We sell toys through supermarkets and online shops, and both channels ask us for a remote control humanoid robot for children of six and up.
The ones we have tried either fall over or look like a car with a head.

1. Volume: 200,000 a year, one model.
2. Cost: no more than 10 US dollars ex works, boxed, with its remote.
3. Size: the robot, arms hanging and feet side by side, fits a box 300 mm high, 200 mm wide and 110 mm deep. Robot, remote and the remote's cells together weigh under 550 g.
4. Movement: forward, back and turning on the spot, at 0.2 m/s or more on smooth indoor floors. It must look as if it walks, with one foot passing the other by at least 30 mm.
5. Stability: it does not fall on a 1 in 10 slope, whichever way it faces and however it is posed.
6. Head and arms can be posed, and keep their pose while it travels.
7. It speaks and plays sounds, and its eyes light up.
8. Remote: at least 12 commands, from up to 4 m away in the same room. It stays within 140 x 70 x 40 mm and runs on two AAA (IEC R03) cells.
9. Play time: 1 hour on a charge. It recharges within 3 hours from our stock 5 V USB lead, which ends in a 2.5 x 0.7 mm barrel plug.
10. Abuse: a child leans on the head with 50 N, or pulls a fist backward with 15 N, and nothing breaks. A robot that is held while it tries to move must not overheat.
11. Standards: EN 71-1 and IEC 62115. Replaceable cells are reached only with a tool, and no small piece comes loose when they are changed.
12. Maker: a general toy factory with its own tool room, plastics, rubber, metalwork and finishing. Suppliers nearby cover castings, turned and formed metal, sheet, wire, printing, foam, electronics and standard hardware.

The designer's answer:

**What the brief comes down to**

I allow 400 g for the robot and 68 g for the remote with its cells. Three cases size the mechanics:
- Travel at 0.2 m/s, starting at 1 m/s². That takes 0.4 kg x 1 = 0.4 N at the floor.
- 50 N on the head with the robot pushed forward, so that each toe carries 25 N.
- 15 N backward on a fist.

**Walking without lifting a foot**

| Option | What it needs | Verdict |
|---|---|---|
| True biped | The weight must move over one foot, 30 mm to the side: 3.9 N x 30 mm = 0.12 N m held at hip and ankle. Each leg needs side lean and swing, so at least four position-controlled drives | Loses on cost and on falls |
| One motor, cranked legs on wheels | One drive | Strides, but cannot turn on the spot |
| One motor per foot, four wheels, free legs | Two plain motors | Chosen |

Both motors together make the robot travel, opposed they turn it, and run faster in turn they roll one foot past the other. The 10 dollar aim settles this, and it also leaves head and arms to be set by hand.

**Making free legs look like walking legs**

Free hips, knees and ankles would fold, so links leave each leg one freedom. One link runs from the pelvis to a lug behind the knee and sets the shin's angle. A second runs from thigh to foot and keeps the sole level. A rocker in the pelvis lets one thigh go forward only as the other goes back.

With these pivots, 15° of hip swing each way moves a foot about 18 mm each way, or 36 mm between the feet. The sole tilts less than 1° and the torso sinks 2 mm.

The hip lies at y = 4 and the middle of the wheels at y = 4.25. The thigh-to-foot link stands almost on that line, so it carries most of the standing weight.

**When a child leans on it**

With 25 N on a toe wheel, 40 mm ahead of the ankle, and the link 16.1 mm ahead of it:
- Thigh-to-foot link: 25 x 40 / 16.1 = 62 N. Its H section (72 mm⁴, 70 mm long) would buckle near π² x 2,700 x 72 / 70² = 390 N. Even if 3.6 mm wide throughout, as at its slimmest (20 mm⁴), it would bear 109 N.
- Ankle: 62 - 25 = 37 N.
- Link behind the knee: 37 x 23.5 / 17.5 = 50 N. It pulls on its pin 15.5 mm outside the bore: 775 N mm / 6.28 mm³ = 123 MPa at 4 mm diameter. A 2 mm pin would see 990 MPa.
- Hip shaft: 75 N x 14 mm / 6.28 mm³ = 170 MPa at 4 mm diameter.

These loads are with the feet side by side. At the front end of a stride the links slant, and the loads grow to about 70 N x 15.5 / 6.28 = 173 MPa in the pin and 94 N x 14 / 6.28 = 210 MPa in the shaft. Pin and shaft are therefore steel, not moulded pegs. Hardened to class 8.8, the steel yields at 640 MPa, which leaves a margin for rougher play.

**A drive that fits a foot**

The motor is a 130-size brushed can. Laid lengthwise it needs 36.5 mm with its shaft and tail, and the wheels leave 25.5 mm between them. So it stands upright in the shin, and a crown gear turns the drive to the axle.

| | Needed | Given |
|---|---|---|
| Speed | 0.2 m/s | 9,000 rpm / 48.75 = 185 rpm; on 24 mm wheels, 0.23 m/s |
| Push, both feet | 0.4 N | 2 x 0.0293 N m / 12 mm = 4.9 N |
| Grip, half the weight on the driven wheels | 0.4 N | about 2 N x 0.7 = 1.4 N |
| Last gear mesh, wheel held | below acetal's yield, about 65 MPa | 6.1 N / (2.65 x 0.5 x 0.3) = 15 MPa |

Speed sets the ratio, not torque. A stalled motor would draw 1.4 A, or 5.2 W. The bridge chops at 0.67 A, which leaves 1.2 W.

Only the heel wheels have tyres. The toe wheels are bare acetal, because they must slide sideways in a turn. Both feet take the same drive, with its gears toward the robot's left, so one set of gear tools serves both.

**Poses that stay**

Shoulders, elbows and neck turn in squeezed O-rings. A raised arm weighs about 25 g at 45 mm, or 0.011 N m. The shoulder's friction is estimated at 0.05 N m, still to be tested. Under 15 N the arm swings back to its stop at 45°. There, 15 x 87 x 0.71 / 10.2 = 90 N bears on 4.8 mm², or 19 MPa. At the raised stop, 150°, it is 15 x 87 x 0.87 / 10.2 = 111 N, or 23 MPa; ABS yields near 40 MPa.

**Pieces, materials and processes**

| Family | Material | Process, and what it asks |
|---|---|---|
| Body, limb, drive and remote shells, trim, tyred wheels | ABS | Injection moulding. Walls mostly 1.8 mm, drafted; limbs split down the middle, with screws on the inner side or the back |
| Links, rocker, gears, toe wheels | Acetal | Injection moulding; runs on steel and ABS with little friction |
| Motor pinion | PA6 | Injection moulding; runs well on acetal |
| Collar window, rear window, eye lenses | Tinted PC | Injection moulding; the rear window's sides are polished, to keep the light in |
| Hip shaft, link pins | Steel 23MnB4 | Cold headed, knurled, hardened |
| Wheel axles | Steel C10C | Cold headed, knurled |
| Tyres; key mat | Natural rubber; silicone | Pressed |
| Cell contacts | Stainless 301 | Stamped from strip, plated |
| Cell pads | Foam | Die cut |

At 200,000 a year the moulds are spread thin, and heading beats turning for the shafts.

Motors, cells, speaker, switch, connectors, O-rings, plain pins and screws are bought.

**Power, sound and command**

A 14 g lithium polymer cell of 600 mAh lies in the chest, clamped between foam pads. With both wheels held and the sound at its loudest the board draws at most 1.75 A, under a 2 A resettable fuse.

Infrared beats radio here: it needs no pairing and no radio approval. One receiver sits behind the red collar, which is its window. The remote has fifteen keys on one silicone mat.

That receiver looks forward and may miss commands from behind, yet the robot turns its back on the child whenever it walks away. So a second one, on the back of the board, looks backward through a window in the torso's rear half. The wall is 32 mm away, and a plain window 5.4 mm wide would show it only 2.7 / 32, or 5°, to each side. The window is therefore a light guide that ends 0.5 mm from the receiver. Light entering PC bends to within 39° of the guide's length and meets its sides at 51° or more, where they reflect it whole. A flange behind the wall keeps the guide from being pulled out. All this adds to the cost, and the 4 m is still to be tested from all sides, above all from left and right, where neither receiver looks.

**Wires through moving legs**

Two wires run to each motor through pelvis, thigh, knee and shin, with slack at the pivots. A 9 mm hole in the thigh passes their plug. Four wires go up the neck, and none into the arms. The board's four plugs all differ, so none can be swapped.

**Building and opening it**

1. Close the gear drives.
2. Stack each leg on one half of its foot, each piece located by the one before, then close shin, foot and thigh.
3. Build arms and head.
4. Cement the rear window in the torso's rear half, then fit shaft, cell, rocker, legs, arms and head to it.
5. Hold the chest 50 mm off, push in the four plugs, the cell's last, and drive five screws from behind.

Service runs the same way back. Each hip screw is reached through a hole in the red thigh plate.

**Check against the brief**

| Need | Verdict |
|---|---|
| Volume | Moulding, heading and stamping suit it and lie within the maker's and suppliers' trades; cavities and cycle times are to be worked out |
| Cost | Not costed; quotes are needed before tooling. Two motors, hand-set arms, one drive for both feet and infrared serve it |
| Size | Met: 270 high, about 160 wide, 90 deep with the feet side by side, in 300 x 200 x 110 |
| Mass | 468 g estimated, against 550 g; to be weighed |
| Speed | Met by calculation: 0.23 m/s at rated load with 3.7 V on the motor. Travel needs under a tenth of that load, which makes up for the bridge's voltage drop. Unloaded it would reach 0.23 / (1 - 1 / 3.6) = 0.32 m/s, a reserve for walking too. Walking, one foot rolls at 0.23 and the other at 0.17 m/s: a mean of 0.2 m/s, and 72 mm / 0.06 m/s = 1.2 s for each pass, from 36 mm behind to 36 mm ahead |
| Stride | Met: 36 mm, against 30 mm |
| Turning | To be tested. Opposed motors first spread the feet to their stops, so the tyres scrub sideways as it turns |
| Slope | To be tested. With the centre of mass estimated 115 mm up, full stride and arms forward, it tips near 8°, against 5.7°. That leaves 9.8 x (0.14 - 0.10) = 0.4 m/s² for starts and stops, so the controller's ramp of 1 m/s² must be cut below that |
| Pose | To be tested |
| Voice and eyes | Speaker and two lenses are drawn; the eye board's lamps and the main board's sound memory and amplifier aren't in the model yet and must be added |
| Remote | 15 keys and about 122 x 59 x 32 mm with its lamp, met (12 and 140 x 70 x 40 mm); range to be tested from all sides |
| 1 hour of play | To be tested. Two unloaded motors draw about 0.45 A, lamps and logic 0.07 A: 1.15 hours without sound. At rated load they draw 1.1 A, or 33 minutes. If play falls short, the cell must grow |
| Charging | 600 mAh at 0.3 A is 2 hours, plus the taper at the end; to be tested against 3 hours. The socket takes the stock plug |
| 50 N and 15 N | Hip shaft, link pins, links and arm stop hold by calculation; all 50 N on one toe, axles, plain pins, shells and joints to be tested |
| Held wheel | 1.2 W of heat, against 2.0 - 0.9 = 1.1 W at rated load, and the controller ends the move; to be tested |
| Standards | Screwed door with captive screws; to be tested |

Weak spots that stay open until the buyer has judged them:
- The soles clear the floor by 1.8 mm, so rugs and sills stop it.
- Without encoders, timed moves drift.
- Only gear drag holds a stride, so a push on the head can spread the feet to their stops.

design.py (build123d, millimetres) builds the pieces and their assembly, and ends with product, the parts list, where each made piece names the folder of its shop programs. Its other words: bodies: what moves as one, the first standing still; joins: how the copies of a body hold; joints: a tree, each at 0 in the pose drawn; stops: copies that meet at the end of a range; loops: pins that close a linkage; couples: gears, screws, belts and cables; rolls: how it runs on the floor; cables: drawn only; order: each copy with the way it comes from, and how far; show: about six seconds of the product at work; along: threaded on before the wire is fixed; beside: lies by the product; yearly: how many are made in a year; spec: the ratings, loads, sizes and flows of such a product; drives: what moves each axis; tools: tool points with their payload. Part 1 of 4:

FILE: design.py
"""Remote-control humanoid toy robot, 270 high, with its infrared remote. It faces -y; its left is +x."""

import math
from bisect import bisect
from functools import cache
from itertools import accumulate

from build123d import *


# ---------------------------------------------------------------- mouldings and screws
WALL = 1.8
DRAFT, FINE_DRAFT, CORE_DRAFT, SKIN_DRAFT = 1.0, 0.7, 0.55, 2.0  # on walls, on bosses and ribs, in bores, at the seams of the skin
GAP = 0.12  # round a piece that lies in a seat
SCREW_D, LONG_SCREW, SHORT_SCREW = 2.3, 8, 6  # thread-forming
PILOT_D, CLEAR_D, BOSS_D, WELL_D, WELL_BOSS_D = 1.9, 2.6, 5.0, 4.8, 7.4
SEAT, SPIGOT = 2.6, 1.0  # from a joint's face to the screw's head, and how far a boss enters its mate
PIVOT_BORE, PIVOT_BOSS_D, PIVOT_PLAY = 5.35, 8, 0.15  # arm pivots
PIN_D, PIN_BORE, AXLE_BORE, TIGHT_BORE = 2, 2.15, 2.3, 1.97  # steel pins: running, in a long drafted bore, and pressed on a knurl
RING_CORD, RING_GAP, RING_ROOM = 1.5, 1.25, 1.9  # O-rings that give friction: their cord, and their room across and along the axis
SLIP, KNURL, LEAD_IN = 0.05, 0.1, 0.3  # a hole over its steel rod, a rolled knurl over that rod, and the chamfer at a mouth
PEG_D, PEG_HOLE = 2.4, 2.5  # moulded pegs of the trim
BOARD_T = 1.2
LINE_W, LINE_DEPTH = 0.6, 0.35  # panel lines

# ---------------------------------------------------------------- axes, with the legs side by side; (y, z) in a leg
LEG_X = 30.5
HIP, KNEE, ANKLE = (4, 142), (-4, 93), (19.5, 34.5)
THIGH_LINK = (15.4, 142.5), (13.5, 97)  # from the pelvis to the lug behind the knee: it sets the shin's angle
SHIN_LINK = (4.2, 99.5), (3.4, 29.3)  # from the thigh to the foot: it keeps the sole level
ROCKER_Y, ROCKER_X = -6, 19.4  # its ball ends lie in the thighs, ahead of the hip
WHEEL_D, WHEEL_W = 24, 11
IDLER, AXLE = (-20.5, WHEEL_D / 2), (29, WHEEL_D / 2)
HEAD_Z, NECK_Z = 245.5, 220.3
SHOULDER_X, SHOULDER_Z, SHOULDER_TILT = 31, 207.8, 15
LIFT = (15, 0)  # the axis on which the arm lifts, from the middle of the shoulder's seat
ELBOW = (0, -34)  # from the lift axis
HIP_SWING, NECK_TURN, ARM_SWING, ARM_LIFT, ELBOW_BEND, BUTTON_TRAVEL = 15, 30, (-45, 150), 100, 80, 2.2

STRIDE = 5.5
ARM_POSE = {1: (4, 2, 7), -1: (-4, 2, 13)}
REMOTE_AT, REMOTE_HEADING = (105.5, 51.5), -54

# ---------------------------------------------------------------- head, about its own centre; (x, z)
# A skin is lofted through rows: (place along it, its two edges on the parting, height off the parting, fullness at
# either edge). Fullness 2 is an ellipse and 5 nearly square. An end is rounded over (length, edge, edge, height).
HEAD_RX, HEAD_RZ, HEAD_DEPTH, HEAD_FULLNESS = 31.5, 24.7, 26.5, {-1: 2.25, 1: 2.2}
EAR, EAR_X, EAR_D, EAR_NECK_D, EAR_HIGH = (0, -1.2), 24.8, 26, 16, 4
FACE = [(4, -0.3, 20), (9.5, 1.2, 20), (14.9, 4.2), (19.5, 1.6), (19.3, -14.2), (12.5, -19.3, 12), (4.5, -21, 12)]
FACE_SUNK, FACE_BACK, FACE_FLARE = 0.7, 11.4, 55  # how deep the face lies, where its back is cut flat, and the apex of its window
EYE, EYE_D, EYE_SEAT, EYE_FRONT, EYE_TILT, EYE_CLOCK, PUPIL_D = (10.2, -6.9), 7.9, 18.3, 23.7, 24, 36, 4.6
PUPIL_SEAT, PUPIL_FLAT = 2.6, 1.9  # the floor of the pupil's pocket, and the flat that clocks it there
MOUTH = [(-3.6, -15.4), (-2, -16.6), (0, -17), (2, -16.6), (3.6, -15.4)]
DIMPLE, DIMPLE_R, DIMPLE_DEPTH = (0, -25, 10.3), 22, 1.3  # the dish in the forehead
HEAD_SCREW = (15.5, 9.5)
EYE_BOARD, EYE_BOARD_Y, EYE_PADS = (28, 10.4), 15.6, [(-5, 1.6), (-5, -1.6)]
SPEAKER_D, SPEAKER_Y, SPEAKER_T = 27, 16.5, 5
GRILLE = [(z, width) for z, width in ((-6, 12), (-3, 16), (0, 18), (3, 16), (6, 12))]
NECK_D, NECK_BORE, NECK_JOURNAL_D, NECK_FLANGE_R, NECK_LUG_R = 14.5, 4.4, 12, 8, 10.6
WIRE_SLEEVE = (2.7, 4.6, 5)  # bore, outside and length: the neck squeezes it on the head's wires
STUB_D, FLANGE_END = 7, 4.1  # neck and shoulders end in a flange and a stub with an O-ring
RING_AT = 5.3  # from the torso's outer face to the ring

# ---------------------------------------------------------------- torso; (x, z); side -1 is the front
CHEST = {
    -1: [(172.5, -30.6, 30.6, 25, 2.15, 2.15), (179, -32.8, 32.8, 26.8, 2.15, 2.15), (189, -36, 36, 27.3, 2.2, 2.2), (199, -36.5, 36.5, 26.2, 2.25, 2.25), (208, -36.5, 36.5, 23.3, 2.4, 2.4), (216, -35.5, 35.5, 18.5, 2.6, 2.6), (223.6, -34, 34, 12.5, 2.8, 2.8)],
    1: [(172.5, -30.6, 30.6, 23, 2.9, 2.9), (179, -32.8, 32.8, 24, 2.9, 2.9), (189, -36, 36, 24.5, 2.9, 2.9), (199, -36.5, 36.5, 24.3, 2.9, 2.9), (208, -36.5, 36.5, 23, 2.9, 2.9), (216, -35.5, 35.5, 20, 2.9, 2.9), (223.6, -34, 34, 15, 2.9, 2.9)],
}
CHEST_ENDS = (1.6, 1, 1, 0.8), (6, 10, 10, 5)
BELLY = {
    -1: [(153, -19.5, 19.5, 20, 2.6, 2.6), (156, -26.5, 26.5, 21.3, 2.4, 2.4), (160.5, -30.3, 30.3, 22.3, 2.25, 2.25), (168, -28.3, 28.3, 23.3, 2.1, 2.1), (184, -28.6, 28.6, 25, 2, 2)],
    1: [(153, -19.5, 19.5, 21, 3.4, 3.4), (156, -26.5, 26.5, 21.4, 3.1, 3.1), (160.5, -30.3, 30.3, 21.7, 2.9, 2.9), (168, -28.3, 28.3, 21.2, 2.8, 2.8), (184, -28.6, 28.6, 21.5, 2.8, 2.8)],
}
BELLY_ENDS = (1, 0.2, 0.2, 0.5), None
PELVIS_X, PELVIS_Z, PELVIS_DEPTH = 17.5, (127, 162), {-1: 13, 1: 20}
BUCKLE = [(13, 158), (13, 141), (8, 136)]
BUCKLE_FACE, BUCKLE_LEAN, BUCKLE_DISH_D = (-18, 146), 12, 10.5
ARCH = [(21, 165), (21, 171.8), (13, 176), (6, 178)]  # the chest's lower edge
COLLAR = [(18.5, 223), (11.2, 208), (5, 205.4)]
COLLAR_T, COLLAR_WINDOW = 1.5, [(7.5, 212.4), (7.5, 209.4), (4, 207.4)]
CHEST_LINE = [(7.2, 190.6), (15, 192.2), (18.7, 198.9), (27, 202)]
BELLY_MARK = [(19, 157.3), (22, 159.3)]
BUTTON, BUTTON_D, BUTTON_Y, BUTTON_SEAT = (0, 188.6), 11.6, 28.2, 24
SOCKET, SOCKET_HOLE_D = (0, 173.4), 3.2  # takes a 2.5 mm barrel plug
TORSO_SCREWS = [(19.5, 212), (-19.5, 212), (21, 163.5), (-21, 163.5), (0, 132.6)]
MAIN_BOARD, MAIN_BOARD_Z, MAIN_BOARD_Y, MAIN_SCREW = [(18, -22), (18, 15.5), (13, 22.5)], 190, 13.5, (14.5, 184)
PH, XH = (2, 1.95, 4.5, 6, 8), (2.5, 2.45, 5.75, 7, 9.8)  # JST headers: pitch, from the last pole to the end, depth, height, and height with the plug
PLUGS = {"cell": ((-12.5, 192.5), XH, 2), "left": ((12, 173.5), PH, 2), "right": ((-12, 173.5), PH, 3), "head": ((10.5, 204), PH, 4)}  # on the board's back, no two alike
PLUG_SEAT, WIRE_D, CELL_WIRE_D = 1.5, 0.8, 1.1  # 28 and 24 AWG
RECEIVER = (0, 209.3)  # behind the collar
REAR_RECEIVER, REAR_WINDOW = (-6, 207.5), [(-9, 205), (-3, 205), (-3.6, 210), (-8.4, 210)]  # on the board's back, and the light guide behind it, which fits one way up
REAR_WINDOW_Y = -8, 18.7  # the guide's end before the receiver, and the front of its flange
CELL, CELL_Z, CELL_BED, CELL_PLAY, CELL_RIB = (42, 25, 7), 188, 18, 0.75, 1.2  # a 702540 pouch with its protection board folded on one end
CELL_PAD, CELL_PAD_R, PAD_SQUEEZE = (30, 20, 1), 2, 0.3
COVER, COVER_T, COVER_RIM, COVER_SCREW_X = [(17, -12), (30.6, -4), (30.6, 4), (17, 12)], 1.5, (1.2, 4), 26.5  # it clamps the cell in its bed
PEG_JOURNAL_D, PEG_FLANGE_R, PEG_LUG_R, STOP_W = 10, 7, 11.5, 2.6  # the shoulder's peg, its lug, and the face that this stops on
HIP_SHAFT_D, HIP_FACE, HIP_FLOAT = 4, 11.6, 0.2  # the shaft, the thigh's face under its washer, and the play at either face
HIP_SCREW, HIP_WASHER, HIP_TAP = (2, 4), (5, 0.3), (1.6, 7, 5.5)  # M2 x 4, its washer, and its hole: drill, depth, thread
HIP_RING_BORE = 3.8  # the O-ring that is stretched on the shaft
HIP_COLLAR, HIP_COLLAR_X, HIP_PAD = (5.6, 1), 16.4, (4, 7.6)  # the shaft's collar, the floor that it stops on, and the pads inside the pelvis
LINK_PIN_D, LINK_PIN_L, LINK_PIN_HEAD, LINK_PIN_EYE_D, ROD_LEAD = 4, 28, (5.6, 1.2), 6.6, 0.25
ROCKER_POST_D, ROCKER_POST_TIP, ROCKER_HUB, ROCKER_T, ROCKER_BALL_D = 9, -13.6, (-10, -0.5), 5, 6
ROCKER_ARM = [(2, 5.6), (6.5, 5.8), (12.5, 4.4), (ROCKER_X - 2.2, 2.4), (ROCKER_X, 1.6)]  # half depths
ROCKER_POCKET = [(7.4, 3.8), (12, 2.8), (15, 1.5)]

# ---------------------------------------------------------------- arms; side 1 is the outer half
SHOULDER = [(0.4, -13.8, 12.4, 14, 4.4, 3.3), (7, -13.7, 13.2, 15.2, 4.4, 3.3), (14, -13.2, 13.7, 15.5, 4.2, 3.1), (20, -13, 14.6, 15, 4, 2.9), (26.3, -13, 15, 14.2, 3.8, 2.8)]
SHOULDER_ENDS = (1.8, 1.2, 1.2, 1.2), (12.4, 11, 6.5, 4)
SHOULDER_PADS = [((3.5, 20.5, -10.5, 10.3), 0.4), ((7, 17.5, -6.5, 7), 0.9)]  # raised panels: their box and height
SHOULDER_BAND, SHOULDER_PIN = [(21.2, -3), (35, -3), (35, 22), (19.5, 22), (21.2, 9)], (4.6, 8.6)
KNUCKLE_R, KNUCKLE_Y, KNUCKLE_NECK, KNUCKLE_WAIST = 9.8, 5, 6, 4.4
SLEEVE = [(-36, -9.8, 9.8, 9.4, 3, 3), (-24, -10, 10, 10, 3, 3), (-14, -10.4, 10.4, 10.5, 3, 3)]
SLEEVE_ENDS, SLEEVE_SCREW = (None, (1.8, 1.2, 1.2, 1.2)), (0, -21.8)
ELBOW_R, ELBOW_TONGUE, ELBOW_X, ELBOW_STOP = 8, 4, 10.4, 35  # the stop's face rises by this angle behind the elbow
ELBOW_CAP, ELBOW_DISH_D = 0.8, 9  # the bevelled cap on the outer side, and its dish
FOREARM = {
    1: [(-54, -10.5, 10.5, 11, 3.2, 3.2), (-44, -11.4, 11.4, 11.8, 3.2, 3.2), (-33, -11.8, 11.8, 12.3, 3, 3), (-20, -11.1, 11.1, 11.2, 3, 3), (-12, -10.4, 10.4, 10.2, 3.2, 3.2), (9, -10, 10, 9.4, 3.2, 3.2)],
    -1: [(-54, -10.5, 10.5, 11, 3.2, 3.2), (-44, -11.4, 11.4, 12.3, 3.6, 3.6), (-33, -11.8, 11.8, 12.4, 3.6, 3.6), (-20, -11.1, 11.1, 10.4, 3.2, 3.2), (-12, -10.4, 10.4, 9.4, 3.2, 3.2), (9, -10, 10, 9.4, 3.2, 3.2)],
}
FOREARM_ENDS, WRIST_SCREW, CUFF_Z = ((11, 3, 3, 7.5), None), (1.5, -22), -13.4
GAUNTLET_MARK = (1.6, 5, -33.5)  # the slot in its front: width, length and middle
GAUNTLET = [(-16, -27), (-2.2, -37), (-1, -60), (-16, -60)]  # what is cut from the inner half to bare the fist; (x, z)
FIST = [(-53.2, -8.6, 8.6, 14, 5.5, 5.5), (-46, -8.9, 8.9, 15.6, 5.5, 5.5), (-40, -9, 9, 13.5, 5.5, 5.5), (-27, -8.9, 8.9, 7.5, 5.5, 5.5)]
FIST_ENDS, FINGER_PITCH = ((4.5, 2.8, 2.8, 3), None), 4.6
THUMB = [(-41, -8.1, -0.8, 16.3, 5, 5), (-36.5, -8.2, -0.6, 18.6, 5, 5), (-31, -8.1, -0.6, 14.2, 5, 5), (-25, -8, -0.8, 7.5, 5, 5)]
THUMB_ENDS = (2, 1, 1, 1.5), None
FINGER_CURL, FINGER_FOLD, FINGER_JOINT = [(-11, -40.3), (-5.8, -38.4), (-3.8, -41.4), (-9.2, -44)], [(-8.6, -46.3), (-2.9, -44.2)], (-6.8, -49.3)

# ---------------------------------------------------------------- legs; (y, z); thigh side 1 is the outer half
THIGH = {
    1: [(96.5, -20.8, 10, 13.8, 4.6, 3), (108, -18.6, 12.6, 14, 4, 3), (120, -16.8, 17.5, 13.6, 3.2, 2.7), (132, -15, 20.7, 12.5, 2.7, 2.4), (142, -14, 21.7, 11, 2.5, 2.3), (153.5, -13, 21.7, 8.5, 2.5, 2.3)],
    -1: [(96.5, -20.8, 10, 17.2, 5.5, 3), (108, -18.6, 12.6, 17.3, 4.3, 3), (120, -16.8, 17.5, 17.6, 3.7, 3.3), (132, -15, 20.7, 17, 3.4, 3.9), (142, -14, 21.7, 15.6, 3.4, 4.2), (153.5, -13, 21.7, 14, 3.4, 4.2)],
}
THIGH_ENDS = (1.2, 0.6, 0.6, 0.6), (12, 14, 10.5, 8)
SCOOP, THIGH_FLAT = [(-30, 125.4), (24, 125.4), (24, 175), (-30, 175)], 12.2  # the inner face is scooped round the pelvis
THIGH_SCREW, THIGH_WIRE_HOLE, WIRE_HOLE_D = (4.5, 130), (-4, 132), 9  # the motor's plug goes through this hole
KNEE_R, KNEE_X, KNEE_TONGUE, KNEE_TONGUE_R, KNEE_BORE, KNEE_RING_D = 9, {1: 14.4, -1: 18}, 10, 14.2, 7.9, 16.6
PLATE = [(-4, 146.7), (9, 146.7), (8, 113.5), (0, 113), (-3, 117), (-10, 115.5), (-13.5, 121), (-5, 128.5)]
PLATE_T, PLATE_PEGS = 3.2, [(3, 121), (-6.5, 121)]
SHIN = [(36.8, -10.6, 31, 17.5, 4.3, 4.3), (46, -10.8, 31, 17.9, 4.1, 4.1), (60, -11.8, 28.5, 17.8, 4, 3.9), (73, -15, 24, 16.7, 4.2, 3.2), (83, -19.8, 17.5, 16.3, 5, 3), (87.5, -21.8, 15.8, 16.2, 5.3, 3), (91.5, -20.8, 15, 16, 5.3, 3)]
SHIN_ENDS = (2, 1.2, 1.2, 0.4), (2, 1.5, 1, 1)
SHIN_SCREWS, SHIN_DISH = [(-6.5, 43.5), (16.5, 74.5)], (-3, 64.5)
SHIN_SCALLOP, SHIN_LINE = [(8, 48), (-7.5, 48), (-6.5, 43.5), (-1, 42), (4.5, 43)], [(6, 47.5), (12, 47)]
LINK_T, LINK_W, LINK_NECK, LINK_EYE_D, LINK_PEG_D, LUG_X = 3.8, 4.6, 3.6, 5.8, 3.2, 4.4  # the thigh's link, and its peg in the shin's lug
SHIN_LINK_X, SHIN_LINK_T, SHIN_LINK_W, LINK_RIM = -4.8, 5.2, 5.6, 1.6
KNEE_PIN_L, ANKLE_PIN, ANKLE_PIN_X = 22, (3, 20), 6  # its steel pins, each held at both ends; the lower one starts at this x in the gear lid
KNEE_PIN_OFF = 0.8  # the upper one lies so far toward the thigh's inner half, which is the deeper
SOLE_Z, DECK_Z = 1.8, 33.8
FOOT = [(SOLE_Z, -39, 47.5, 20.4, 2.8, 7), (10, -39.5, 46.5, 20.5, 2.8, 6.5), (19, -39, 43.5, 20.4, 2.7, 5.6), (27, -37.5, 39.5, 20.1, 2.6, 4.6), (DECK_Z, -36, 37, 19.8, 2.5, 4.4)]
FOOT_ENDS = (2.4, 2, 1.2, 1.4), (7, 17, 2.5, 4)
TOE_CAP = [(SOLE_Z + 0.7, -41.7, 15, 21.8, 2.9, 2.2), (9, -42, 15, 22.2, 2.9, 2.2), (19.5, -41, 11, 22, 2.85, 2.2)]
TOE_CAP_ENDS = (4, 2.2, 2.2, 2.2), (2, 1, 1, 1)
FOOT_FLARE = 6  # the outer half is so much wider at the sole, and no wider at the deck
INSTEP = [(29, -17.5, -12.6, 11.5, 3.5, 4.5), (35, -16, -12.6, 9.8, 3.5, 4.5), (39, -15.3, -12.6, 8.6, 3.5, 4.5), (47.5, -14.9, -12.5, 7.5, 3.5, 4.5)]
HEEL_TAB = [(29, 32.9, 37, 11, 4.5, 3.5), (35, 32.8, 36, 10, 4.5, 3.5), (44, 32.7, 35.1, 8, 4.5, 3.5)]
TAB_ENDS = None, (4, 0.4, 0.4, 3.5)
ANKLE_R, ANKLE_X, ANKLE_CHEEK_R, ANKLE_PEG_D, ANKLE_RING_D = 9.6, (17.9, 22.3), 7, 6, 18.6
TRIM_T, TRIM_W = 1.6, 2.4  # the rings on knee and ankle
DOME, DOME_SIZE, DOME_TILT = (-25.5, 30.3), (15.6, 19.5, 6.8), 13
FOOT_SCREWS = [(-36.3, 14.5), (31.6, 28.5)]

# ---------------------------------------------------------------- the drive in each foot
MODULE, SHIFT, ADDENDUM, BACKLASH, GEAR_BORE = 0.5, 0.3, 0.95, 0.1, 2.1
PINION_TEETH, CROWN_TEETH, SMALL_TEETH, STEP_TEETH, AXLE_TEETH = 8, 24, 10, 25, 26
GEAR_RATIO = CROWN_TEETH / PINION_TEETH * (STEP_TEETH / SMALL_TEETH) ** 2 * AXLE_TEETH / SMALL_TEETH
MOTOR_RPM, MOTOR_TORQUE, MOTOR_STALL, EFFICIENCY = 9000, 0.001, 0.0036, 0.6  # N m, on 3.7 V
CELL_VOLTS, RATED_AMPS, STALL_AMPS = 3.7, 0.55, 1.4
SHUNT_OHMS = 0.3
LIMIT_AMPS = 0.2 / SHUNT_OHMS  # the bridge chops the motor's current at 0.2 V on its shunt
MOTOR_PEAK = MOTOR_TORQUE + (MOTOR_STALL - MOTOR_TORQUE) * (LIMIT_AMPS - RATED_AMPS) / (STALL_AMPS - RATED_AMPS)
CROWN = (10.3, 21.5)
CASE_X, CASE_TOP, CASE_BOSS_X, CASE_WALL, END_PLAY = 7.2, 14.7, 16.2, 1.2, 0.15  # x of the parting, the back and the bosses
MOTOR_D, MOTOR_FLATS, MOTOR_L, MOTOR_Z, MOTOR_NOSE, MOTOR_TAIL, MOTOR_SHAFT = 20, 15, 25, 34.8, (6, 1.6), (10, 2), 9.5  # a 130 can
CASE_SCREWS = [(3.4, 9.6), (22.6, 27.6), (CROWN[0], 65.4)]
AXLE_SPAN, IDLER_AXLE_L, RIM_D, IDLER_CROWN = (-11.5, 15.5), 23, 19, 0.6
TYRE_ROOM = 0.8  # from the gear lid to the tyre as moulded, which grows on its rim

# ---------------------------------------------------------------- remote: x from its nose, z from its seam
REMOTE_PLAN = [(0, 27.5), (22, 29.5), (45, 28), (70, 24.3), (95, 20.2), (120, 16)]  # half widths
REMOTE_BELLY = [(0, 8, 4.5), (18, 9, 4), (30, 14, 3.6), (41, 23.3, 3.9), (70, 20.6, 3.2), (95, 19.2, 3.6), (120, 17, 3.4)]  # depth, fullness
REMOTE_ENDS = (20, 20, 20, 3.5), (15, 11, 11, 6)
REMOTE_TOP, REMOTE_CROWN, REMOTE_REST, REMOTE_TILT = 9, 10.4, (43, 20.6), 3.5
PANEL = [(4.5, 12, 14), (14, 23.5, 14), (45, 22, 60), (80, 16, 60), (109, 8.5, 8)]
PANEL_T, KEY_HIGH = 1.0, 1.8
MAT_T, MAT_ROOM, MAT_PIPS = 1.0, 2.2, [(11, 8.5), (41.5, 13), (89.4, 8.5)]  # its base, its room under the top's wall, and the pips that keep it down
SKIRT_RUN, SKIRT_RISE, SKIRT_T, KEY_HOLLOW, KEY_TRAVEL = 0.9, 1.1, 0.5, 3.5, 1.2  # at 40 Shore A a key gives way at 1.5 to 2.1 N, after 0.7
PILL_D, PILL_T, VENT = 3, 0.5, (1, 0.3)
KEYS = [
    [(10.5, -3.5), (10.5, 3.5), (19, 7.5), (19, -7.5)],
    [(21.3, -3.5), (21.3, 3.5), (25, 8), (27.9, 8), (27.9, -8), (25, -8)],
    [(30.1, -8), (30.1, 8), (33, 8), (36.7, 3.5), (36.7, -3.5), (33, -8)],
    [(39, -7.5), (39, 7.5), (47.5, 3.5), (47.5, -3.5)],
    [(50.5, -7.3), (50.5, 7.3), (57.5, 7.3), (57.5, -7.3)],
]
KEY_PAIRS = [
    [(21.5, 10.3), (25.5, 20), (32.5, 20), (36.5, 10.3)],
    [(49.8, 9.5), (47.5, 19.5), (53.5, 18.7), (57, 9.5)],
    [(60.5, 1.2), (58.8, 17.9), (65.5, 16.8), (68, 1.2)],
    [(70.7, 1.2), (69, 16), (75.8, 14.8), (78, 1.2)],
    [(80.7, 1.2), (79.3, 14), (86, 12.6), (88, 1.2)],
]
REMOTE_BOARD = [(6, 9), (15, 21), (49, 21.5), (91, 13.8)]
REMOTE_SCREWS, REMOTE_POSTS = [(15, 13.5), (15, -13.5), (108.7, 0)], [(39.5, 15), (39.5, -15)]
REMOTE_PLUG, EMITTER_PADS = (33, 0), [(11.5, 1.3), (11.5, -1.3)]  # under the board, each with its plus toward +y
BAY, BAY_DEPTH, AAA_Y, AAA_DEPTH, AAA_L = (47, 96.3, 11), 3.6, 5.5, 9, 44.3  # two IEC R03 cells
DOOR, DOOR_SEAT, DOOR_SCREWS = [(39.8, 5), (45.5, 12.2), (97, 12.2), (103.5, 4.5)], 13.2, [(43.6, 0), (99.7, 0)]
DOOR_SCREW_L, DOOR_NECK = 11, (1.6, 6.2)  # captive: its neck runs free in the door, whose hole is narrower than its thread
CONTACT_SLOT, CONTACT_CATCH, CONTACT_LEDGE, CONTACT_RIB = 1.0, 0.4, 6.6, (2.4, 2, 9.4)  # a slot, the ledge in it and its height, and the rib before it
BARB_ROOT, BARB_W, BARB_L, BARB_BEND = 1.2, 1.1, 5, 13
CONTACT_T, CONTACT_W, CONTACT_H, CONTACT_CORNER, TONGUE_W, TONGUE_L, TONGUE_BEND = 0.15, 9.6, 11.8, 0.4, 4.4, 5.6, 26
TONGUE_FREE = 9  # without a cell a tongue stands so many degrees further out


# ================================================================ shapes that the pieces are built from
X, Y, Z = Vector(1, 0, 0), Vector(0, 1, 0), Vector(0, 0, 1)
FAR = 300


def sideways(side):
    """The axes of a half that parts on x = 0: a point is (y, z) and a height runs toward that side."""
    return Y, Z, X * side


def facing(side):
    """The axes of a half that parts on y = 0: a point is (x, z); side -1 is the front."""
    return X, Z, Y * side


def upward(side=1):
    """The axes of a piece that parts on z = 0: a point is (x, y)."""
    return X, Y, Z * side


def spot(axes, at, height):
    return axes[0] * at[0] + axes[1] * at[1] + axes[2] * height


def slope(degrees):
    return math.tan(math.radians(degrees))


def drafted(d, depth):
    """The radius of a bore at a depth from its mouth."""
    return d / 2 - abs(depth) * slope(CORE_DRAFT)


def polar(centre, radius, degrees):
    return centre[0] + radius * math.cos(math.radians(degrees)), centre[1] + radius * math.sin(math.radians(degrees))


def turned(point, centre, degrees):
    return polar(centre, math.dist(point, centre), bearing(centre, point) + degrees)


def bearing(a, b):
    return math.degrees(math.atan2(b[1] - a[1], b[0] - a[0]))


def meeting(a, ra, b, rb, near):
    """Where circles about a and b cross, on the side of near."""
    d = math.dist(a, b)
    off = math.degrees(math.acos((ra * ra + d * d - rb * rb) / (2 * ra * d)))
    return min((polar(a, ra, bearing(a, b) + s * off) for s in (1, -1)), key=lambda p: math.dist(p, near))


def rect(u0, u1, v0, v1):
    return [(u0, v0), (u1, v0), (u1, v1), (u0, v1)]


def both(points):
    """An outline from its half on the side of +u."""
    return [*points, *((-u, *rest) for u, *rest in reversed(points) if u)]


def both_sides(points):
    """An outline from its half on the side of +v."""
    return [*points, *((u, -v, *rest) for u, v, *rest in reversed(points) if v)]


def strip(points, width):
    """The outline of a band along a line of points."""
    sides = [[], []]
    for k, p in enumerate(points):
        ways = [(Vector(b) - Vector(a)).normalized() for a, b in zip(points[max(k - 1, 0) : k + 1], points[max(k - 1, 0) + 1 : k + 2])]
        way = (ways[0] + ways[-1]).normalized()
        off = Vector(-way.Y, way.X) * (width / 2 / way.dot(ways[0]))
        sides[0].append((p[0] + off.X, p[1] + off.Y))
        sides[1].append((p[0] - off.X, p[1] - off.Y))
    return sides[0] + sides[1][::-1]


def outline(axes, points, height, grow=0.0, radius=0.0):
    """A closed wire through points, grown all round, its corners rounded (by radius, or by a point's third number) as far as the sides allow."""
    flat = [Vector(p[0], p[1]) for p in points]
    turn = math.copysign(1, sum(a.cross(b).Z for a, b in zip(flat, flat[1:] + flat[:1])))
    corners = []
    for given, a, p, b in zip(points, flat[-1:] + flat[:-1], flat, flat[1:] + flat[:1]):
        u, v = (p - a).normalized(), (b - p).normalized()
        half, way = math.radians(u.get_angle(v)) / 2, math.copysign(1, u.cross(v).Z)
        tip = p + Vector(u.Y + v.Y, -u.X - v.X).normalized() * (turn * grow / math.cos(half))
        r = min(given[2] if len(given) > 2 else radius, 0.47 * min((p - a).length, (b - p).length) / math.tan(half))
        r = max(r + grow * turn * way, 0.2) if radius else 0
        crown = tip + (v - u).normalized() * (r / math.cos(half) - r)
        corners.append([spot(axes, tuple(q), height) for q in (tip - u * r * math.tan(half), crown, tip + v * r * math.tan(half))])
    edges = []
    for corner, after in zip(corners, corners[1:] + corners[:1]):
        edges += [Edge.make_three_point_arc(*corner)] if radius else []
        edges.append(Edge.make_line(corner[2], after[0]))
    return Wire(edges)


def block(axes, points, start, end, grow=0.0, radius=0.0, draft=DRAFT):
    """An outline drawn from one height to another, narrowing on its way by the draft (widening, if that is negative)."""
    if not draft:
        return Solid.extrude(Face(outline(axes, points, start, grow, radius)), axes[2] * (end - start))
    return Solid.make_loft([outline(axes, points, start, grow, radius), outline(axes, points, end, grow - abs(end - start) * slope(draft), radius)], ruled=True)


def post(axes, at, d, start, end, draft=DRAFT):
    """A round post of diameter d at its start, narrowing toward its end by the draft."""
    plane = Plane(spot(axes, at, start), x_dir=axes[0] * 0.6 + axes[1] * 0.8, z_dir=axes[2] * (end - start))
    if not draft:
        return Solid.make_cylinder(d / 2, abs(end - start), plane)
    return Solid.make_cone(d / 2, d / 2 - abs(end - start) * slope(draft), abs(end - start), plane)


def turning(axes, at, profile):
    """A profile of (radius, height), revolved about the height's axis through a point."""
    across = axes[0] * 0.6 + axes[1] * 0.8
    wire = Wire.make_polygon([spot(axes, at, h) + across * r for r, h in profile])
    return Solid.revolve(Face(wire), 360, Axis(spot(axes, at, 0), axes[2]))


def beyond(axes, height=0.0):
    """All that lies above a height, or below the parting if the axes are those of the other half."""
    return block(axes, rect(-FAR, FAR, -FAR, FAR), height, FAR, draft=0)


def blend(rows, place):
    """The row at any place, on curves that pass through the given rows and never overshoot them."""
    rates = [[(v - u) / (b[0] - a[0]) for u, v in zip(a, b)] for a, b in zip(rows, rows[1:])]
    slopes = [rates[0], *([2 * p * q / (p + q) if p * q > 0 else 0 for p, q in zip(a, b)] for a, b in zip(rates, rates[1:])), rates[-1]]
    k = min(max(bisect([r[0] for r in rows], place) - 1, 0), len(rows) - 2)
    h = rows[k + 1][0] - rows[k][0]
    t = min(max((place - rows[k][0]) / h, 0), 1)
    return [(1 + 2 * t) * (1 - t) ** 2 * a + t * (1 - t) ** 2 * h * p + t * t * (3 - 2 * t) * b + t * t * (t - 1) * h * q for a, b, p, q in zip(rows[k], rows[k + 1], slopes[k], slopes[k + 1])]


def stations(rows, ends, inset):
    """Rows for a loft: set in by inset, rounded at the ends, and closer together where the outline turns."""
    first, last = (rows[k][0] + way * (inset if ends[k] else -inset) for k, way in ((0, 1), (-1, -1)))
    fine = []
    for k in range(241):
        place = first + (last - first) * (1 - math.cos(math.pi * k / 240)) / 2
        row, before, after = (blend(rows, place + d) for d in (0, -1, 1))
        shrink = [inset * math.hypot(1, (after[i] - before[i]) / (after[0] - before[0] or 1)) for i in (1, 2, 3)]
        for end, gone in zip(ends, (place - first, last - place)):
            if end and gone < (length := max(end[0] - inset, 0.6)):
                fall = 1 - math.sqrt(1 - (0.99 * (1 - gone / length)) ** 2)
                shrink = [s + max(e - inset, 0.15) * fall / 0.86 for s, e in zip(shrink, end[1:])]
        fine.append((place, row[1] + shrink[0], row[2] - shrink[1], row[3] - shrink[2], *row[4:]))
    steps = [max(math.hypot(b[0] - a[0], b[i] - a[i]) for i in (1, 2, 3)) for a, b in zip(fine, fine[1:])]
    angles = [[math.atan2(b[i] - a[i], b[0] - a[0]) for i in (1, 2, 3)] for a, b in zip(fine, fine[1:])]
    turns = [0, *(max(abs(q - p) for p, q in zip(a, b)) for a, b in zip(angles, angles[1:]))]
    places = [0, *accumulate(steps)]
    gaps = [min(6, 0.3 * s / max(t, 1e-9)) for s, t in zip(steps, turns)]
    gaps = [min(max(g, 0.4) + 0.35 * abs(p - q) for g, q in zip(gaps, places)) for p in places[:-1]]
    run = [0, *accumulate(s / g for s, g in zip(steps, gaps))]
    count, out = max(round(1.6 * run[-1]), 36), []
    for k in range(count + 1):
        i = min(bisect(run, here := run[-1] * k / count), 240)
        out.append([p + (q - p) * (here - run[i - 1]) / (run[i] - run[i - 1]) for p, q in zip(fine[i - 1], fine[i])])
    return out


def skin(axes, rows, ends=(None, None), inset=0.0, along=1):
    """Half of a sculpted body, lofted through rows along the first (0) or second (1) of the axes. It leans in from the parting all round, for draft."""
    rows, lean, past, wires = stations(rows, ends, inset), slope(SKIN_DRAFT), 0.3, []
    middle, reach = (rows[0][0] + rows[-1][0]) / 2, (rows[-1][0] - rows[0][0]) / 2
    for place, low, high, height, *fullness in rows:
        def point(across, up):
            at = (across, place - lean * up * 0.6 * (place - middle) / reach)
            return spot(axes, at if along else at[::-1], up)

        crest, edges = (low + high) / 2, []
        for edge, n in zip((low, high), fullness):
            f = (8 * 2 ** (-1 / n) - 4) / 3
            side = edge + math.copysign(min(lean * height, 0.3 * abs(crest - edge)), crest - edge)
            edges.append(Edge.make_bezier(point(edge, -past), point(edge + (side - edge) * f, height * f), point(crest + (side - crest) * f, height), point(crest, height)))
        wires.append(Wire([*edges, Edge.make_line(point(low, -past), point(high, -past))]))
    return trimmed(Solid.make_loft(wires), axes, 0).solid()


def trimmed(body, axes, height):
    """What lies above a height."""
    return body.split(Plane(axes[2] * height, z_dir=axes[2]), Keep.TOP)


def shell(axes, outer, room, inside):
    """A half shell: the outer body less its room, in which bosses and ribs stand; some reach across the parting."""
    tips = [trimmed(f, (*axes[:2], -axes[2]), 0) for f in inside if min(Vector(v).dot(axes[2]) for v in f.vertices()) < -0.5]
    half = outer - (room - inside)
    return half + tips if tips else half


def tube(axes, at, d, bore, start, end=32):
    """A hollow boss that stands from a wall, with its tip at start and a lead-in there."""
    way, lead = math.copysign(1, end - start), min(0.3, (d - bore) / 5)
    return turning(axes, at, [(bore / 2, start + way * lead), (bore / 2 + lead, start), (d / 2, start), (d / 2 + abs(end - start) * slope(FINE_DRAFT), end), (drafted(bore, end - start), end)])


def rib(axes, points, start, end=32):
    """A rib that stands from a wall, with its edge at start."""
    return block(axes, points, start, end, draft=-FINE_DRAFT)


def pilot_boss(axes, at):
    """The boss that a screw cuts its thread in. Its tip enters the other half."""
    return tube(axes, at, BOSS_D, PILOT_D, -SPIGOT)


def well_boss(axes, at, face=0.0):
    return post(axes, at, WELL_BOSS_D if not face else PIVOT_BOSS_D, face or -0.1, 32, -FINE_DRAFT)


def well(axes, at, face=0.0):
    """What is cut from a well boss: the socket for its mate, the screw's hole and the well for the head."""
    socket, head = BOSS_D / 2 + 0.1, WELL_D / 2
    steps = [(0, -0.2), (socket + 0.3, -0.2), (socket, 0.3), (socket - 0.02, SPIGOT), (CLEAR_D / 2, SPIGOT), (CLEAR_D / 2, SEAT), (head, SEAT), (head + 30 * slope(FINE_DRAFT), 32), (0, 32)]
    return turning(axes, at, [(r, h + face) for r, h in steps])


def pivot_boss(axes, at, face):
    """A boss that bears on a knuckle at its face, with a trunnion through it, which the screw draws home in the other half."""
    tip = -face - SPIGOT
    return turning(axes, at, [(PILOT_D / 2, tip), (BOSS_D / 2 - 0.3, tip), (BOSS_D / 2 - 0.05, tip + 0.3), (BOSS_D / 2 + 0.06, face), (PIVOT_BOSS_D / 2, face), (PIVOT_BOSS_D / 2 + 0.3, 24), (drafted(PILOT_D, 24 - tip), 24)])


def ring_pocket(axes, at, shaft_d, face):
    """The room for an O-ring round a shaft, sunk in a face, with a lead-in."""
    r = shaft_d / 2 + RING_GAP
    return turning(axes, at, [(0, face - RING_ROOM), (r, face - RING_ROOM), (r, face - 0.25), (r + 0.25, face), (r + 0.25, face + 0.5), (0, face + 0.5)])


def peg(axes, at, d, root, tip, draft=0.0):
    """A peg with a lead-in at its tip."""
    back, r = math.copysign(0.4, root - tip), d / 2 - abs(tip - root) * slope(draft)
    return turning(axes, at, [(0, root), (d / 2, root), (r, tip + back), (r - 0.3, tip), (0, tip)])


def groove(axes, points, under, start=2.0, width=LINE_W):
    """The cutter of a panel line along points, down to the body under the skin."""
    return block(axes, strip(points, width), start, 32, draft=0) - under


def mirrored(piece):
    with BuildPart() as other:
        add(piece.mirror(Plane.YZ))
    return other.part


def cut(*tools):
    """Takes tools away from the piece that is being built."""
    add(list(tools), mode=Mode.SUBTRACT)


# ================================================================ head
# Each body is a function of w, by which it is set in: 0 gives the outside, WALL the room within.
FRONT, BACK = facing(-1), facing(1)
ALONG_X = sideways(1)
EYES = [(hand * EYE[0], EYE[1]) for hand in (1, -1)]
SLEEVE_Z = NECK_Z - HEAD_Z - WALL - 0.2 - WIRE_SLEEVE[2]
HEAD_SCREWS = [(hand * HEAD_SCREW[0], HEAD_SCREW[1]) for hand in (1, -1)]


@cache
def head_skin(side, w=0.0):
    rows = []
    for k in range(-10, 11):
        x = (EAR_X - w) * math.sin(k * math.pi / 20)
        f = math.sqrt(1 - (x / (HEAD_RX - w)) ** 2)
        rows.append((x, -f * (HEAD_RZ - w), f * (HEAD_RZ - w), f * (HEAD_DEPTH - w), HEAD_FULLNESS[side], 2.2))
    return skin(facing(side), rows, along=0)


def head_body(side, w=0.0):
    with BuildPart() as head:
        add(head_skin(side, w))
        if side < 0:
            cut(Solid.make_sphere(DIMPLE_R + w).translate(Vector(DIMPLE) + Vector(0, -3, 1).normalized() * (DIMPLE_R - DIMPLE_DEPTH)))
    return head.part


def stub(flange_r, journal_d):
    """The profile of a journal in the torso's wall: its flange behind the wall, and the grooved stub for the O-ring. Heights are from the torso's outer face."""
    ring, bead = -RING_AT, STUB_D / 2 + 0.35
    return [(journal_d / 2, 0.2), (journal_d / 2, -WALL - 0.2), (flange_r, -WALL - 0.3), (flange_r, -FLANGE_END), (bead, ring + 1.05), (STUB_D / 2, ring + 0.75), (STUB_D / 2, ring - 0.75), (bead, ring - 1.05), (bead, ring - 1.7), (STUB_D / 2, ring - 2.1)]


def neck_bore():
    """The wires' way through the neck."""
    top = NECK_Z - HEAD_Z
    return turning(upward(), (0, 0), [(0, top - 9), (NECK_BORE / 2, top - 9), (NECK_BORE / 2, top - 1.9), (3.3, top - 1.6), (3.3, top + 5), (0, top + 5)])


def ear_holes():
    return [post(sideways(hand), EAR, EAR_NECK_D + 2 * GAP, EAR_X - 3, EAR_X + 1, 0) for hand in (1, -1)]


def head_half(side, inside):
    axes, top = facing(side), NECK_Z - HEAD_Z
    flange_r = NECK_LUG_R if side < 0 else NECK_FLANGE_R  # the front half's wider flange meets the stops
    neck = [(0, 3.2), (NECK_D / 2 - 1, 3.2), (NECK_D / 2, 2.6), (NECK_D / 2, 0.3), *stub(flange_r, NECK_JOURNAL_D), (0, -RING_AT - 2.1)]
    with BuildPart() as half:
        add(shell(axes, head_body(side) + trimmed(turning(upward(), (0, 0), [(r, top + h) for r, h in neck]), axes, 0), head_body(side, WALL), inside))
        cut(neck_bore(), *ear_holes())
    return half.part


def face_window():
    """It flares outward from the helmet's inner face, which leaves no thin edge under the chin."""
    def section(height):
        depths = [(HEAD_DEPTH - WALL) * math.sqrt(1 - (x / (HEAD_RX - WALL)) ** 2 - (z / (HEAD_RZ - WALL)) ** 2) for x, z, *_ in FACE]
        scales = [(height + FACE_FLARE) / (depth + FACE_FLARE) for depth in depths]
        return outline(FRONT, both([(x * k, z * k, *radius) for (x, z, *radius), k in zip(FACE, scales)]), height, radius=1.5)

    return Solid.make_loft([section(4), section(28)], ruled=True)


@cache
def make_head_front():
    with BuildPart() as front:
        add(head_half(-1, [pilot_boss(FRONT, at) for at in HEAD_SCREWS]))
        cut(face_window())
    return front.part


def grille():
    return [block(BACK, rect(-width / 2, width / 2, z - 0.65, z + 0.65), SPEAKER_Y + 1, 27, radius=0.6, draft=-DRAFT) for z, width in GRILLE]


@cache
def make_head_rear():
    r, y = SPEAKER_D / 2, SPEAKER_Y
    seat = turning(BACK, (0, 0), [(r + 0.2, y - 2.5), (r + 1.2, y - 2.5), (r + 1.4, 26), (r - 1.4, 26), (r - 1.2, y), (r + 0.1, y)])
    with BuildPart() as rear:
        add(head_half(1, [seat, *(well_boss(BACK, at) for at in HEAD_SCREWS)]))
        cut(*grille(), *(well(BACK, at) for at in HEAD_SCREWS))
    return rear.part


def face_flange():
    return block(FRONT, both([(u, max(v, -2.5)) for u, v, *_ in FACE[:5]]), 27, 4, 1.9, 1.5)


def eye_holes():
    return [post(FRONT, at, EYE_D, EYE_SEAT, 28, CORE_DRAFT) for at in EYES]


@cache
def make_face_plate():
    """It comes from inside, and is cemented to the helmet by a flange round its upper half."""
    back = head_skin(-1, FACE_SUNK + 1.6)
    with BuildPart() as face:
        add((head_skin(-1, FACE_SUNK) & block(FRONT, both(FACE), FACE_BACK, 30, -0.04, 1.5, FINE_DRAFT)) - back)
        add((head_skin(-1, WALL + 0.08) & face_flange()) - head_skin(-1, WALL + 1.5) - block(FRONT, both(FACE), 2, 30, -1.6, 1.5, FINE_DRAFT))
        for at in EYES:
            add(post(FRONT, at, EYE_D + 2.4, EYE_SEAT, 30, -FINE_DRAFT) & head_skin(-1, FACE_SUNK + 0.6))
        add(tube(FRONT, (0, EYE[1]), BOSS_D, PILOT_D, EYE_BOARD_Y) & head_skin(-1, FACE_SUNK + 0.6))
        cut(*eye_holes(), groove(FRONT, MOUTH, head_skin(-1, FACE_SUNK + 0.45), width=1))
    return face.part


def eye_ball(w=0.0):
    """The curve of an eye's front, along z from its seat; it leans toward +x, as the face does."""
    ball, lean = 14, Vector(slope(EYE_TILT), 0, 1).normalized()
    return Solid.make_sphere(ball - w).translate(Z * (EYE_FRONT - EYE_SEAT + 0.5) - lean * ball)


def pupil_plug(w=0.0):
    axes, top = upward(), EYE_FRONT - EYE_SEAT + 3
    return post(axes, (0, 0), PUPIL_D - 2 * w, top, PUPIL_SEAT) & block(axes, rect(-PUPIL_FLAT, PUPIL_D, -PUPIL_D, PUPIL_D), top, PUPIL_SEAT, -w)


@cache
def make_eye_lens():
    """A light guide round the pupil."""
    with BuildPart() as lens:
        add(post(upward(), (0, 0), EYE_D - 0.1, 0, EYE_FRONT - EYE_SEAT + 3, CORE_DRAFT) & eye_ball())
        add(post(upward(), (0, 0), EYE_D + 2, 0, -1.1))
        cut(pupil_plug())
    return lens.part


@cache
def make_pupil():
    """Opaque, and flush with the lens: it stops the lamp's straight beam, so that only the ring glows."""
    with BuildPart() as pupil:
        add(pupil_plug(0.03) & eye_ball())
    return pupil.part


def ear_hollow():
    return turning(upward(), (0, 0), [(0, -3.2), (EAR_NECK_D / 2 - 1.3, -3.2), (EAR_NECK_D / 2 - 1.5, 1.3), (0, 2.4)])


@cache
def make_ear_cap():
    """Along z from the head's side; its groove is caught in the helmet's seam."""
    r, neck = EAR_D / 2, EAR_NECK_D / 2
    with BuildPart() as ear:
        with BuildSketch(Plane.XZ):
            with BuildLine():
                Polyline((0, -3.2), (neck + 1.3, -3.15), (neck + 1.3, -WALL - 0.3), (neck, -WALL - 0.25), (neck, 0.05), (r, 0.2), (r, 1.2))
                ThreePointArc((r, 1.2), (r - 0.6, 2.3), (r - 1.8, 2.8))
                Polyline((r - 1.8, 2.8), (r - 3, 2.85), (r - 3.5, 2.3), (r - 4.4, 2.35))
                TangentArc((0, EAR_HIGH), (r - 4.4, 2.35), tangent=(1, 0))
                Line((0, EAR_HIGH), (0, -3.2))
            make_face()
        revolve(axis=Axis.Z)
        cut(ear_hollow())
    return ear.part


@cache
def make_wire_sleeve():
    bore, d, length = WIRE_SLEEVE
    with BuildPart() as sleeve:
        Cylinder(d / 2, length, align=(Align.CENTER, Align.CENTER, Align.MIN))
        Hole(bore / 2)
    return sleeve.part


def bare_board(points, holes):
    with BuildPart() as board:
        add(block(upward(), points, 0, BOARD_T, draft=0))
        cut(*(post(upward(), at, d, -1, 3, 0) for at, d in holes))
    return board.part


def centred(width, height, at=(0, 0)):
    return rect(at[0] - width / 2, at[0] + width / 2, at[1] - height / 2, at[1] + height / 2)


@cache
def make_eye_board():
    return bare_board(centred(*EYE_BOARD), [((0, 0), CLEAR_D)])


@cache
def make_speaker():
    """Its rim lies on z = 0, with the magnet below."""
    r = SPEAKER_D / 2
    with BuildPart() as speaker:
        add(turning(upward(), (0, 0), [(0, -0.8), (r - 2, -0.4), (r - 2, 0), (r, 0), (r, -2), (r - 3, -2.6), (7, -2.8), (7, -SPEAKER_T), (0, -SPEAKER_T)]))
    return speaker.part


# ================================================================ torso
MAIN_SCREWS = [(hand * MAIN_SCREW[0], MAIN_SCREW[1]) for hand in (1, -1)]
COVER_SCREWS = [(hand * COVER_SCREW_X, CELL_Z) for hand in (1, -1)]
CELL_FACE = CELL_BED - CELL_PAD[2] - CELL[2]
COVER_Y = CELL_FACE - CELL_PAD[2] + PAD_SQUEEZE
LINK_PIN_X = LEG_X + LINK_T / 2  # under its head


def on_chest(hand, out, up):
    """(x, z) of a point given from the middle of a shoulder's seat, outward along its axis and upward."""
    x, z = turned((SHOULDER_X + out, SHOULDER_Z + up), (SHOULDER_X, SHOULDER_Z), SHOULDER_TILT)
    return hand * x, z


def shoulder_seat(hand):
    return Pos(hand * SHOULDER_X, 0, SHOULDER_Z) * Rot(0, -hand * SHOULDER_TILT, 0)


@cache
def chest_skin(side, w=0.0):
    return skin(facing(side), CHEST[side], CHEST_ENDS, w)


@cache
def belly_skin(side, w=0.0):
    return skin(facing(side), BELLY[side], BELLY_ENDS, w)


def buckle_plane(w=0.0):
    return Plane((0, BUCKLE_FACE[0] + w, BUCKLE_FACE[1]), x_dir=X, z_dir=(0, -1, -slope(BUCKLE_LEAN)))


@cache
def torso_body(side, w=0.0):
    axes, depth = facing(side), PELVIS_DEPTH[side]
    with BuildPart() as torso:
        add(chest_skin(side, w))
        for hand in (1, -1):  # the shoulders' seats
            cut(block(axes, [on_chest(hand, *p) for p in rect(0, 20, -30, 30)], -0.1, 30, w, draft=-FINE_DRAFT))
        cut(block(axes, both([(17.2, NECK_Z), (22, NECK_Z + 9)]), -0.1, 30, w, draft=-FINE_DRAFT))
        if side < 0:
            cut(block(axes, both(ARCH), 8, 30, w, 12, -DRAFT))
            cut(block(axes, both(COLLAR), 7, 30, w, 1.5, -DRAFT) - chest_skin(side, w + COLLAR_T))
        add(belly_skin(side, w))
        add(skin(axes, [(z, -PELVIS_X, PELVIS_X, depth, 5, 5) for z in PELVIS_Z], ((15, 1.5, 1.5, depth - 3), None), w))
        if side < 0:
            add(block(axes, both(BUCKLE), 4, 19.7 - w, -w, 2).split(buckle_plane(w), Keep.BOTTOM))
    return torso.part


def torso_bearings():
    """Half of each of these lies in either half: the neck's and the shoulders' journals, and the seats of their O-rings."""
    def bearing_hole(journal_d):
        return [(0, 1), (journal_d / 2 + GAP, 1), (journal_d / 2 + GAP, -2.6), (STUB_D / 2 + RING_GAP, -2.6), (STUB_D / 2 + RING_GAP, -8), (0, -8)]

    neck = turning(upward(), (0, 0), [(r, NECK_Z + h) for r, h in bearing_hole(NECK_JOURNAL_D)])
    return [neck, *(shoulder_seat(hand) * turning(sideways(hand), (0, 0), bearing_hole(PEG_JOURNAL_D)) for hand in (1, -1))]


def torso_half(side, inside):
    axes, near, far = facing(side), -RING_AT + 0.8, -RING_AT - 0.8
    ribs = [rib(axes, rect(-11.5, 11.5, NECK_Z + far, NECK_Z + near), -0.1)]
    ribs += [rib(axes, [on_chest(hand, *p) for p in rect(far, near, -PEG_LUG_R - 0.5, PEG_LUG_R + 0.5)], -0.1) for hand in (1, -1)]
    with BuildPart() as half:
        add(shell(axes, torso_body(side), torso_body(side, WALL), ribs + inside))
        cut(*torso_bearings())
    return half.part


def hip_windows():
    """The rocker's ends and the motors' wires leave the pelvis here."""
    y, z = -ROCKER_Y + ROCKER_T / 2 + 0.6, HIP[1]
    return [block(FRONT, rect(hand * 12.5, hand * 20, z + low, z + high), -0.1, deep) for hand in (1, -1) for low, high, deep in ((-6.3, 6.3, y), (-11, -4, 5))]


def chest_openings():
    return [
        block(FRONT, both(COLLAR_WINDOW), 14, 30, radius=1, draft=-DRAFT),
        post(FRONT, BUTTON, BUTTON_D + 0.4, BUTTON_SEAT - 0.5, 30, -DRAFT),
        post(FRONT, SOCKET, SOCKET_HOLE_D, 21, 30, -DRAFT),
    ]

@cache
def make_torso_front():
    inside = [pilot_boss(FRONT, at) for at in TORSO_SCREWS] + [tube(FRONT, at, BOSS_D, PILOT_D, MAIN_BOARD_Y) for at in MAIN_SCREWS]
    inside.append(post(FRONT, BUTTON, BUTTON_D + 4.4, BUTTON_SEAT, 30))
    r, mouth = ROCKER_POST_D / 2, 0.15 - ROCKER_HUB[0]
    inside.append(tube(FRONT, (0, HIP[1]), ROCKER_POST_D + 3, ROCKER_POST_D - 1.2, mouth, 20))  # the cup for the tip of the rocker's post, and its gussets
    inside += [rib(FRONT, rect(-0.6, 0.6, HIP[1] + way * (r + 0.7), HIP[1] + way * 8), mouth + 0.3) for way in (1, -1)]
    with BuildPart() as front:
        add(torso_half(-1, inside))
        cut(*hip_windows(), *chest_openings())
        cut(turning(FRONT, (0, HIP[1]), [(0, mouth - 0.1), (r + 0.4, mouth - 0.1), (r - 0.03, mouth + LEAD_IN), (r - 0.07, 0.4 - ROCKER_POST_TIP), (0, 0.4 - ROCKER_POST_TIP)]))
        cut(turning(FRONT, BUTTON, [(0, 25.9), (BUTTON_D / 2 + 0.4, 25.9), (BUTTON_D / 2 + 2.6, 28), (0, 28)]))  # the dish round the button
        r = BUCKLE_DISH_D / 2
        cut(buckle_plane() * turning(upward(), (0, 0.7), [(0, -0.15), (r - 1.6, -0.3), (r - 0.6, -0.65), (r + 0.5, 0.4), (0, 0.4)]))
        cut(*(groove(FRONT, [(hand * x, z) for x, z in CHEST_LINE], chest_skin(-1, LINE_DEPTH), 10) for hand in (1, -1)))
        cut(*(groove(FRONT, [(hand * x, z) for x, z in BELLY_MARK], belly_skin(-1, 0.5), 10, 1.2) for hand in (1, -1)))
    return front.part


def hip_holes(hand):
    """The hip shaft slips through, until its collar meets its seat on the left; each link's pin turns in a long bore with a funnel."""
    axes, r, floor, throat = sideways(hand), LINK_PIN_D / 2 + 0.03, LINK_PIN_X - LINK_PIN_L - 0.6, PELVIS_X - 2.5
    shaft, seat = (HIP_SHAFT_D + SLIP) / 2, HIP_COLLAR[0] / 2 + 0.1
    mouth = [(shaft, HIP_COLLAR_X - 0.2), (shaft + 0.2, HIP_COLLAR_X), (seat, HIP_COLLAR_X), (seat, 60)] if hand > 0 else [(shaft, 60)]
    funnel = [(r + (throat - floor) * slope(CORE_DRAFT), throat), (r + 0.85, PELVIS_X), (r + 0.85, 60)]
    return [turning(axes, HIP, [(0, 0.8), (shaft, 0.8), *mouth, (0, 60)]), turning(axes, THIGH_LINK[0], [(0, floor), (r, floor), *funnel, (0, 60)])]


def rocker_post():
    """It stands from the pelvis's back, the hip shaft runs through it, and its tip lies in a cup in the front half."""
    r, tip, shoulder = ROCKER_POST_D / 2, ROCKER_POST_TIP, ROCKER_HUB[1] + 0.15
    end, bore = drafted(ROCKER_POST_D, shoulder - tip), ROCKER_POST_D - 3.7
    return turning(BACK, (0, HIP[1]), [(bore / 2, tip), (end - 0.6, tip), (end, tip + 0.9), (r, shoulder), (r + 0.7, shoulder), (r + 1, 24), (drafted(bore, 24 - tip), 24)])


@cache
def make_torso_rear():
    inside = [well_boss(BACK, at) for at in TORSO_SCREWS] + [tube(BACK, at, BOSS_D, PILOT_D, COVER_Y) for at in COVER_SCREWS]
    (wide, high, _), (pad, pad_high), (pin_y, pin_z) = CELL, HIP_PAD, THIGH_LINK[0]
    inside += [rocker_post(), rib(BACK, rect(-1, 1, HIP[1] - 6.2, HIP[1] - 4.6), 0.3)]  # a web ties the post to the screw's boss below it
    for hand in (1, -1):
        swept = block(upward(), [(0, 0), (0, -5), (hand * 20, -5), (hand * 20, 20 * slope(NECK_TURN))], NECK_Z - 9, NECK_Z + 1, draft=0)
        inside.append(rib(BACK, rect(hand * 7.4, hand * 9.6, NECK_Z - RING_AT, NECK_Z), 0) - swept)  # the neck's stop
        inside.append(rib(BACK, [on_chest(hand, *p) for p in rect(-RING_AT, -0.5, PEG_LUG_R - STOP_W, PEG_LUG_R)], -0.1))  # the arm's, forward and back
        inside.append(rib(BACK, [on_chest(hand, *p) for p in rect(-RING_AT, -0.5, 0, 1.6)], PEG_LUG_R - STOP_W))
        inside.append(rib(BACK, [on_chest(hand, *p) for p in rect(-10, -RING_AT, 3.9, 10.1)], -0.1))  # ties the upper screw's boss to the O-ring's seat
        inside.append(rib(BACK, rect(hand * (PELVIS_X - pad), hand * 20, HIP[1] - pad_high / 2, HIP[1] + pad_high / 2), -0.1))  # pad for the hip shaft
        inside.append(rib(BACK, rect(hand * 3.2, hand * 20, pin_z - pad_high / 2 + 0.3, pin_z + pad_high / 2 - 0.3), pin_y - LINK_PIN_D / 2 - 1.5))  # and for a link's pin
        for x in (4, 12):  # the cell's bed and fence
            inside.append(rib(BACK, centred(CELL_RIB, high - 4, (hand * x, CELL_Z)), CELL_BED))
        inside.append(rib(BACK, centred(CELL_RIB, 10, (hand * (wide / 2 + CELL_PLAY + CELL_RIB / 2), CELL_Z)), CELL_FACE + 1))
        inside.append(rib(BACK, centred(24, CELL_RIB, (0, CELL_Z + hand * (high / 2 + CELL_PLAY + CELL_RIB / 2))), CELL_FACE + 1))
    with BuildPart() as rear:
        add(torso_half(1, inside))
        cut(*(well(BACK, at) for at in TORSO_SCREWS), *hip_holes(1), *hip_holes(-1))
        cut(block(BACK, REAR_WINDOW, 18, 30, GAP, 1, -FINE_DRAFT))
    return rear.part


def cover_sockets():
    return [turning(upward(), (x, 0), [(0, -1), (BOSS_D / 2 + 0.3, -1), (BOSS_D / 2 + 0.1, -0.6), (BOSS_D / 2 + 0.1, 0), (0, 0)]) for x, _ in COVER_SCREWS]
